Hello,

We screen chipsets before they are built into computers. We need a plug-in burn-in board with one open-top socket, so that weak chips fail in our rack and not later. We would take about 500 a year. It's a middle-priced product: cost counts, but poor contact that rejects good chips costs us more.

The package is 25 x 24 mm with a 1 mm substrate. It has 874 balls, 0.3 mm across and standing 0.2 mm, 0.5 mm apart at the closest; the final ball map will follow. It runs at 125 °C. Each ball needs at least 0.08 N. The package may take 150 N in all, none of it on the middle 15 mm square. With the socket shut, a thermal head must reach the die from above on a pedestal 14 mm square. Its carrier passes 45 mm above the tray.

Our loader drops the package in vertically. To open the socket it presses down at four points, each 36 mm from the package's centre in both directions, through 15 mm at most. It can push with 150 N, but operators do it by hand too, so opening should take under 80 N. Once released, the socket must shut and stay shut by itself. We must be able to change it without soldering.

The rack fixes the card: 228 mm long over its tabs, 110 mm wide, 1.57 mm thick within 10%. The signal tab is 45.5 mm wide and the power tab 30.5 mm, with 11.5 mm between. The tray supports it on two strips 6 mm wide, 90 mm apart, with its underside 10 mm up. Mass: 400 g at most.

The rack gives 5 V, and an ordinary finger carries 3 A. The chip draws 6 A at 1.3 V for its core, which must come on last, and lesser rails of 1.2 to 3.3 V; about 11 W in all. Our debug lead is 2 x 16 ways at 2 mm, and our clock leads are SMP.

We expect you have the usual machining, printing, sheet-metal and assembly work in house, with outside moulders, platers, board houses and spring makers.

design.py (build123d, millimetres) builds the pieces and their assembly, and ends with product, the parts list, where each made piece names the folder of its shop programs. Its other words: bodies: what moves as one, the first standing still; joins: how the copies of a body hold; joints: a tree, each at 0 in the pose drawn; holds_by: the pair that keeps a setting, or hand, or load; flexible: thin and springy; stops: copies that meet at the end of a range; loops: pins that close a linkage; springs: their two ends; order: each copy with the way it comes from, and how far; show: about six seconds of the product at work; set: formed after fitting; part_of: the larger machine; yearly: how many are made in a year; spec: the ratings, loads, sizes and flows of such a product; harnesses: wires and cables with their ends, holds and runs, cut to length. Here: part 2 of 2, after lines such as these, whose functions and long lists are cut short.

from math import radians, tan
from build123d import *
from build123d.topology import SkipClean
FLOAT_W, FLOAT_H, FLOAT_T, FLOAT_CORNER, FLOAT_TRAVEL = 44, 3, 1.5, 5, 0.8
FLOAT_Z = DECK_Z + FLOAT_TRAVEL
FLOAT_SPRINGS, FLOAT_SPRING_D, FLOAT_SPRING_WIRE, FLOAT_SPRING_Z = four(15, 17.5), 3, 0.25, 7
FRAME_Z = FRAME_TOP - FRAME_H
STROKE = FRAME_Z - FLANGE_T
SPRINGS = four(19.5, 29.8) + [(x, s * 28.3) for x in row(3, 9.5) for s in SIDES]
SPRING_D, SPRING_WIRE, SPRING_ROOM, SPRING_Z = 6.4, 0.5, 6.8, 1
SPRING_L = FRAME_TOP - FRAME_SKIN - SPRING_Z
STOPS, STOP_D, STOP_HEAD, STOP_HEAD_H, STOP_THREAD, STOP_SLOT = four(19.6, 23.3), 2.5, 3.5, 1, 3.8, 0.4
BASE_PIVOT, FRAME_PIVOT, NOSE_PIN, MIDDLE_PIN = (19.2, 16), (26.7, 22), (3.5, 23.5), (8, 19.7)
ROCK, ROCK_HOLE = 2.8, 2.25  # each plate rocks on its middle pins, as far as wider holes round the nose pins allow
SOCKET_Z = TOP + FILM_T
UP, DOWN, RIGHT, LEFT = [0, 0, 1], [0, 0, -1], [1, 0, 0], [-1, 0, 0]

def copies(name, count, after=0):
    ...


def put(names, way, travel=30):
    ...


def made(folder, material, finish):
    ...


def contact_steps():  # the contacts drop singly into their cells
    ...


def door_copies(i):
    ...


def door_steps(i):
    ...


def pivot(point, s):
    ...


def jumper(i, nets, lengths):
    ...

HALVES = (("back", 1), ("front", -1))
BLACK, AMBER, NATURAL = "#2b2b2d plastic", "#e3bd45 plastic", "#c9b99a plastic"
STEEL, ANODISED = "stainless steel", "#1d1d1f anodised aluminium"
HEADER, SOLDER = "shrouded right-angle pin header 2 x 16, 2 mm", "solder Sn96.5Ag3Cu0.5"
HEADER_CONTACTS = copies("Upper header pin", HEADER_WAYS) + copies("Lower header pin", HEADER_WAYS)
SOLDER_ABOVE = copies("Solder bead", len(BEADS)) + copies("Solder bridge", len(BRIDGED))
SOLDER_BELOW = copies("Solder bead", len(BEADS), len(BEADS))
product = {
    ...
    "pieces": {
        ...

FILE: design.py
        "Long rail": made("long_rail", "aluminium 6061-T6", ANODISED),
        "Short rail": made("short_rail", "aluminium 6061-T6", ANODISED),
        "Backing plate": made("backing_plate", "stainless steel 304", STEEL),
        "Insulator": made("insulator", "polyimide film", "#b5651d plastic"),
        "Socket film": made("socket_film", "polyimide film", "#6b3f2a plastic"),
        "Socket base": made("socket_base", "PPS-GF40", BLACK),
        # The four plates shrink and grow alike; PEEK flows between their cells, and has 30% filler to match chip and board
        "Contact plate": made("contact_plate", "PEEK", NATURAL),
        "Spacer": made("spacer", "PEEK", NATURAL),
        "Floating plate": made("floating_plate", "PEEK", AMBER),
        "Keeper": made("keeper", "stainless steel 304", "blackened steel"),
        "Push frame": made("push_frame", "PPS-GF40", BLACK),
        "Pressure plate": made("pressure_plate", "stainless steel 304", STEEL),  # quarter hard, 515 MPa
        "Pusher pad": {**made("pusher_pad", "PPS-GF40", "#4a4a4c plastic"), "set": True},
        "Yoke": made("yoke", "stainless steel 304", STEEL),  # quarter hard, 515 MPa
        "Link": made("link", "stainless steel 304", STEEL),
        "Door pin": made("door_pin", "stainless steel 303", STEEL),
        "Frame pin": made("frame_pin", "stainless steel 303", STEEL),
        "Pivot pin": made("pivot_pin", "stainless steel 303", STEEL),
        "Stop screw": {**made("stop_screw", "stainless steel 304", STEEL), "threads": [
            {"male": True, "d": 2, "pitch": 0.4, "from": [0, 0, 0], "to": [0, 0, -STOP_THREAD]}]},
        "Return spring": made("return_spring", "stainless steel 304", STEEL),  # both springs are of hard-drawn wire
        "Float spring": made("float_spring", "stainless steel 304", STEEL),
        "Ground loop": made("ground_loop", "brass C260", "gold"),
        "Contact": {"bought": "double-ended spring probe for 0.5 pitch, 0.26 x 11.5 with crown, 1.2 travel, 0.12 N, 1 A, 150 C",
                    "material": "beryllium copper", "finish": "gold", "grams": 0.005},
        "Coaxial jack": {"bought": "SMP jack, surface mount, 50 ohm", "finish": "gold", "material": "brass", "grams": 0.4},
        "Terminal": {"bought": "push-button terminal block, surface mount, 2 poles at 4 mm, 9 A",
                     "finish": "#e8e4d4 plastic", "grams": 0.5},
        "Header": {"bought": HEADER, "finish": "black plastic", "grams": 0.6},
        "Upper header pin": {"bought": HEADER, "finish": "gold", "material": "brass", "grams": 0.03},
        "Lower header pin": {"bought": HEADER, "finish": "gold", "material": "brass", "grams": 0.02},
        "Solder bead": {"bought": SOLDER, "finish": "tin", "grams": 0.009},
        "Solder bridge": {"bought": SOLDER, "finish": "tin", "grams": 0.014},
        "Tape": {"bought": "polyimide adhesive tape 6 mm", "finish": "#8a6a08 plastic", "material": "polyimide film"},
        "Label": {"bought": "polyimide adhesive label 19 x 6.4", "finish": "white plastic", "material": "polyimide film"},
        "Rail screw": {"bought": "ISO7045 M3x10", "finish": STEEL},
        "Socket screw": {"bought": "ISO4762 M2.5x8", "finish": STEEL},
        "Socket insert": {"bought": "INSERT M2.5x4", "finish": "brass"},
        "Stop nut": {"bought": "ISO4032 M2", "finish": STEEL},
        "Plate screw": {"bought": "ISO4762 M1.6x6", "finish": STEEL},
        "Block screw": {"bought": "ISO4762 M1.6x6", "finish": STEEL},
        "Keeper screw": {"bought": "ISO4762 M1.6x5", "finish": "blackened steel"},
        "Rail pin": {"bought": "slotted spring pin ISO 8752 2 x 10, heavy duty, 2.82 kN", "material": "spring steel",
                     "finish": STEEL, "grams": 0.15, "flexible": True},
        "Socket dowel": {"bought": "ISO2338 2.5x14", "finish": STEEL},
        "Guide post": {"bought": "hardened dowel pin 2.5 m6 x 26, stainless, ISO 8734", "material": "stainless steel 420",
                       "finish": "blackened steel", "grams": 1},
        "Pivot clip": {"bought": "DIN6799 1.5", "finish": STEEL},
        "Door clip": {"bought": "DIN6799 1.5", "finish": STEEL},
        "Frame clip": {"bought": "DIN6799 1.5", "finish": STEEL},
    },
    "bodies": {
        "board": ["Board-1"],
        # Only the return springs' upper ends go with the frame
        "frame": ["Push frame-1", *copies("Frame pin", 4), *copies("Frame clip", 4), *copies("Return spring", len(SPRINGS))],
        "nest": ["Floating plate-1"],
        "back door": door_copies(0), "back plate": ["Pressure plate-1", "Pusher pad-1"], "back yoke": ["Yoke-1"],
        "front door": door_copies(1), "front plate": ["Pressure plate-2", "Pusher pad-2"], "front yoke": ["Yoke-2"],
    },
    "joins": [
        *[[c, "Board-1", "solder"] for c in (*copies("Coaxial jack", 6), *copies("Ground loop", 2), "Terminal-1",
                                             *HEADER_CONTACTS, *SOLDER_ABOVE, *SOLDER_BELOW)],
        *[[c, "Board-1", "glue"] for c in ("Tape-1", "Label-1")],
        *[[c, "Short rail-1", "press"] for c in copies("Rail pin", 2)],
        *[[c, "Spacer-1", "press"] for c in copies("Socket dowel", 2)],
        *[[c, "Socket base-1", "press"] for c in (*copies("Socket insert", 4), *copies("Guide post", 4))],
        *[[f"Pusher pad-{i}", f"Pressure plate-{i}", "stake"] for i in (1, 2)],
    ],
    "joints": [
        {"name": "push", "type": "slide", "on": "board", "moves": "frame", "at": [0, 0, SOCKET_Z + FRAME_Z], "axis": DOWN,
         "range": [0, STROKE]},
        {"name": "float", "type": "slide", "on": "board", "moves": "nest", "at": [0, 0, SOCKET_Z + FLOAT_Z], "axis": DOWN,
         "range": [0, FLOAT_TRAVEL]},
        *[{"name": f"{half} swing", "type": "hinge", "on": "board", "moves": f"{half} door", **pivot(BASE_PIVOT, s), "range": [0, 85.8]}
          for half, s in HALVES],
        *[{"name": f"{half} toggle", "type": "hinge", "on": "frame", "moves": f"{half} yoke", **pivot(FRAME_PIVOT, s), "range": [0, 83.4]}
          for half, s in HALVES],
        *[{"name": f"{half} rock", "type": "hinge", "on": f"{half} door", "moves": f"{half} plate", **pivot(MIDDLE_PIN, s),
           "range": [-ROCK, 0], "holds_by": "load"} for half, s in HALVES],
    ],
    "loops": [{"between": [f"{half} yoke", f"{half} door"], **pivot(NOSE_PIN, s)} for half, s in HALVES],
    "stops": [
        {"joint": "push", "at": 0, "between": ["Push frame-1", "Stop screw-1"]},
        {"joint": "push", "at": STROKE, "between": ["Push frame-1", "Socket base-1"]},
        {"joint": "float", "at": 0, "between": ["Floating plate-1", "Keeper-1"]},
        {"joint": "float", "at": FLOAT_TRAVEL, "between": ["Floating plate-1", "Contact plate-2"]},
        *[{"joint": f"{half} rock", "at": at, "between": [f"Pressure plate-{i + 1}", f"Door pin-{4 * i + 1}"]}
          for i, (half, _) in enumerate(HALVES) for at in (-ROCK, 0)],
    ],
    "springs": [
        *[{"copy": c, "from": ["board", [x, y, SOCKET_Z + SPRING_Z]], "to": ["frame", [x, y, SOCKET_Z + SPRING_Z + SPRING_L]]}
          for c, (x, y) in zip(copies("Return spring", len(SPRINGS)), SPRINGS)],
        *[{"copy": c, "from": ["board", [x, y, SOCKET_Z + FLOAT_SPRING_Z]], "to": ["nest", [x, y, SOCKET_Z + FLOAT_Z]]}
          for c, (x, y) in zip(copies("Float spring", 4), FLOAT_SPRINGS)],
    ],
    "order": [  # screws go in with thread locker; pins and posts with a stiff heat-proof grease, which also brakes the frame's rise
        {"put": ["Board-1"]},
        put([*copies("Coaxial jack", 6), *copies("Ground loop", 2), "Terminal-1"], UP), put(["Header-1", *HEADER_CONTACTS], UP),
        put(SOLDER_ABOVE, UP), put(SOLDER_BELOW, DOWN),  # melted on with the iron
        {"group": "contacts", "steps": [
            {"put": ["Spacer-1"]}, put(copies("Socket dowel", 2), UP), put(["Contact plate-1"], DOWN), put(copies("Plate screw", 4), DOWN),
            *contact_steps(), put(["Contact plate-2"], UP), put(copies("Plate screw", 4, 4), UP)]},
        {"group": "back door", "steps": door_steps(0)},
        {"group": "front door", "steps": door_steps(1)},
        {"group": "socket", "steps": [
            {"put": ["Socket base-1"]}, put(copies("Socket insert", 4), DOWN), put(copies("Guide post", 4), UP),
            put(["@contacts"], DOWN), put(copies("Block screw", 4), DOWN),
            put(copies("Float spring", 4), UP), put(["Floating plate-1"], UP),
            put(copies("Keeper", 2), UP), put(copies("Keeper screw", 4), UP),
            put(["@back door"], UP), put(["Pivot pin-1"], RIGHT), put(["Pivot pin-2"], LEFT),
            put(["@front door"], UP), put(["Pivot pin-3"], LEFT), put(["Pivot pin-4"], RIGHT),
            put(copies("Pivot clip", 2), [0, 1, 0]), put(copies("Pivot clip", 2, 2), [0, -1, 0]),
            put(copies("Return spring", len(SPRINGS)), UP), put(["Push frame-1"], UP),
            put(copies("Stop nut", 4), DOWN), put(copies("Stop screw", 4), UP),
            put(["Frame pin-1", "Frame pin-4"], RIGHT), put(["Frame pin-2", "Frame pin-3"], LEFT),
            put(copies("Frame clip", 4), UP)]},
        put(["Socket film-1"], UP), put(["@socket"], UP),
        put(["Insulator-1"], DOWN), put(["Backing plate-1"], DOWN), put(copies("Socket screw", 4), DOWN),
        {"group": "short rail", "steps": [{"put": ["Short rail-1"]}, put(copies("Rail pin", 2), UP)]},
        put(["@short rail"], DOWN), put(["Long rail-1"], DOWN), put(copies("Rail screw", 4), UP),
        put(["Label-1"], DOWN), put(["Tape-1"], UP),
    ],
    "harnesses": [jumper(0, "DUT_PWROK>ALL_PG", (38, 30)), jumper(1, "SENSE_PHY>+1V2_PHY", (33, 27))],
    "show": [{"move": {"push": STROKE}, "seconds": 2.2}, {"move": {"float": FLOAT_TRAVEL}, "seconds": 0.7},
             {"move": {"float": 0}, "seconds": 0.7}, {"move": {"push": 0}, "seconds": 2.2}, {"light": True, "seconds": 1}],
    "spec": {
        "size": [228, 110, None], "grams": 330, "volts": 5, "watts": 11, "range_c": [20, 125],  # only chip and socket get so hot
        "mates": [["Board-1", "card edge 1.57"], ["Floating plate-1", "BGA 25 x 24"], ["Coaxial jack-1", "SMP jack"]],
        "work": [{"drive": "push", "by": "hand", "out": "back swing", "travel": 80}],  # or by a loader's pins
        "loads": [{"joint": "push", "newtons": 150}],
    },
    "part_of": "burn-in test system",
}
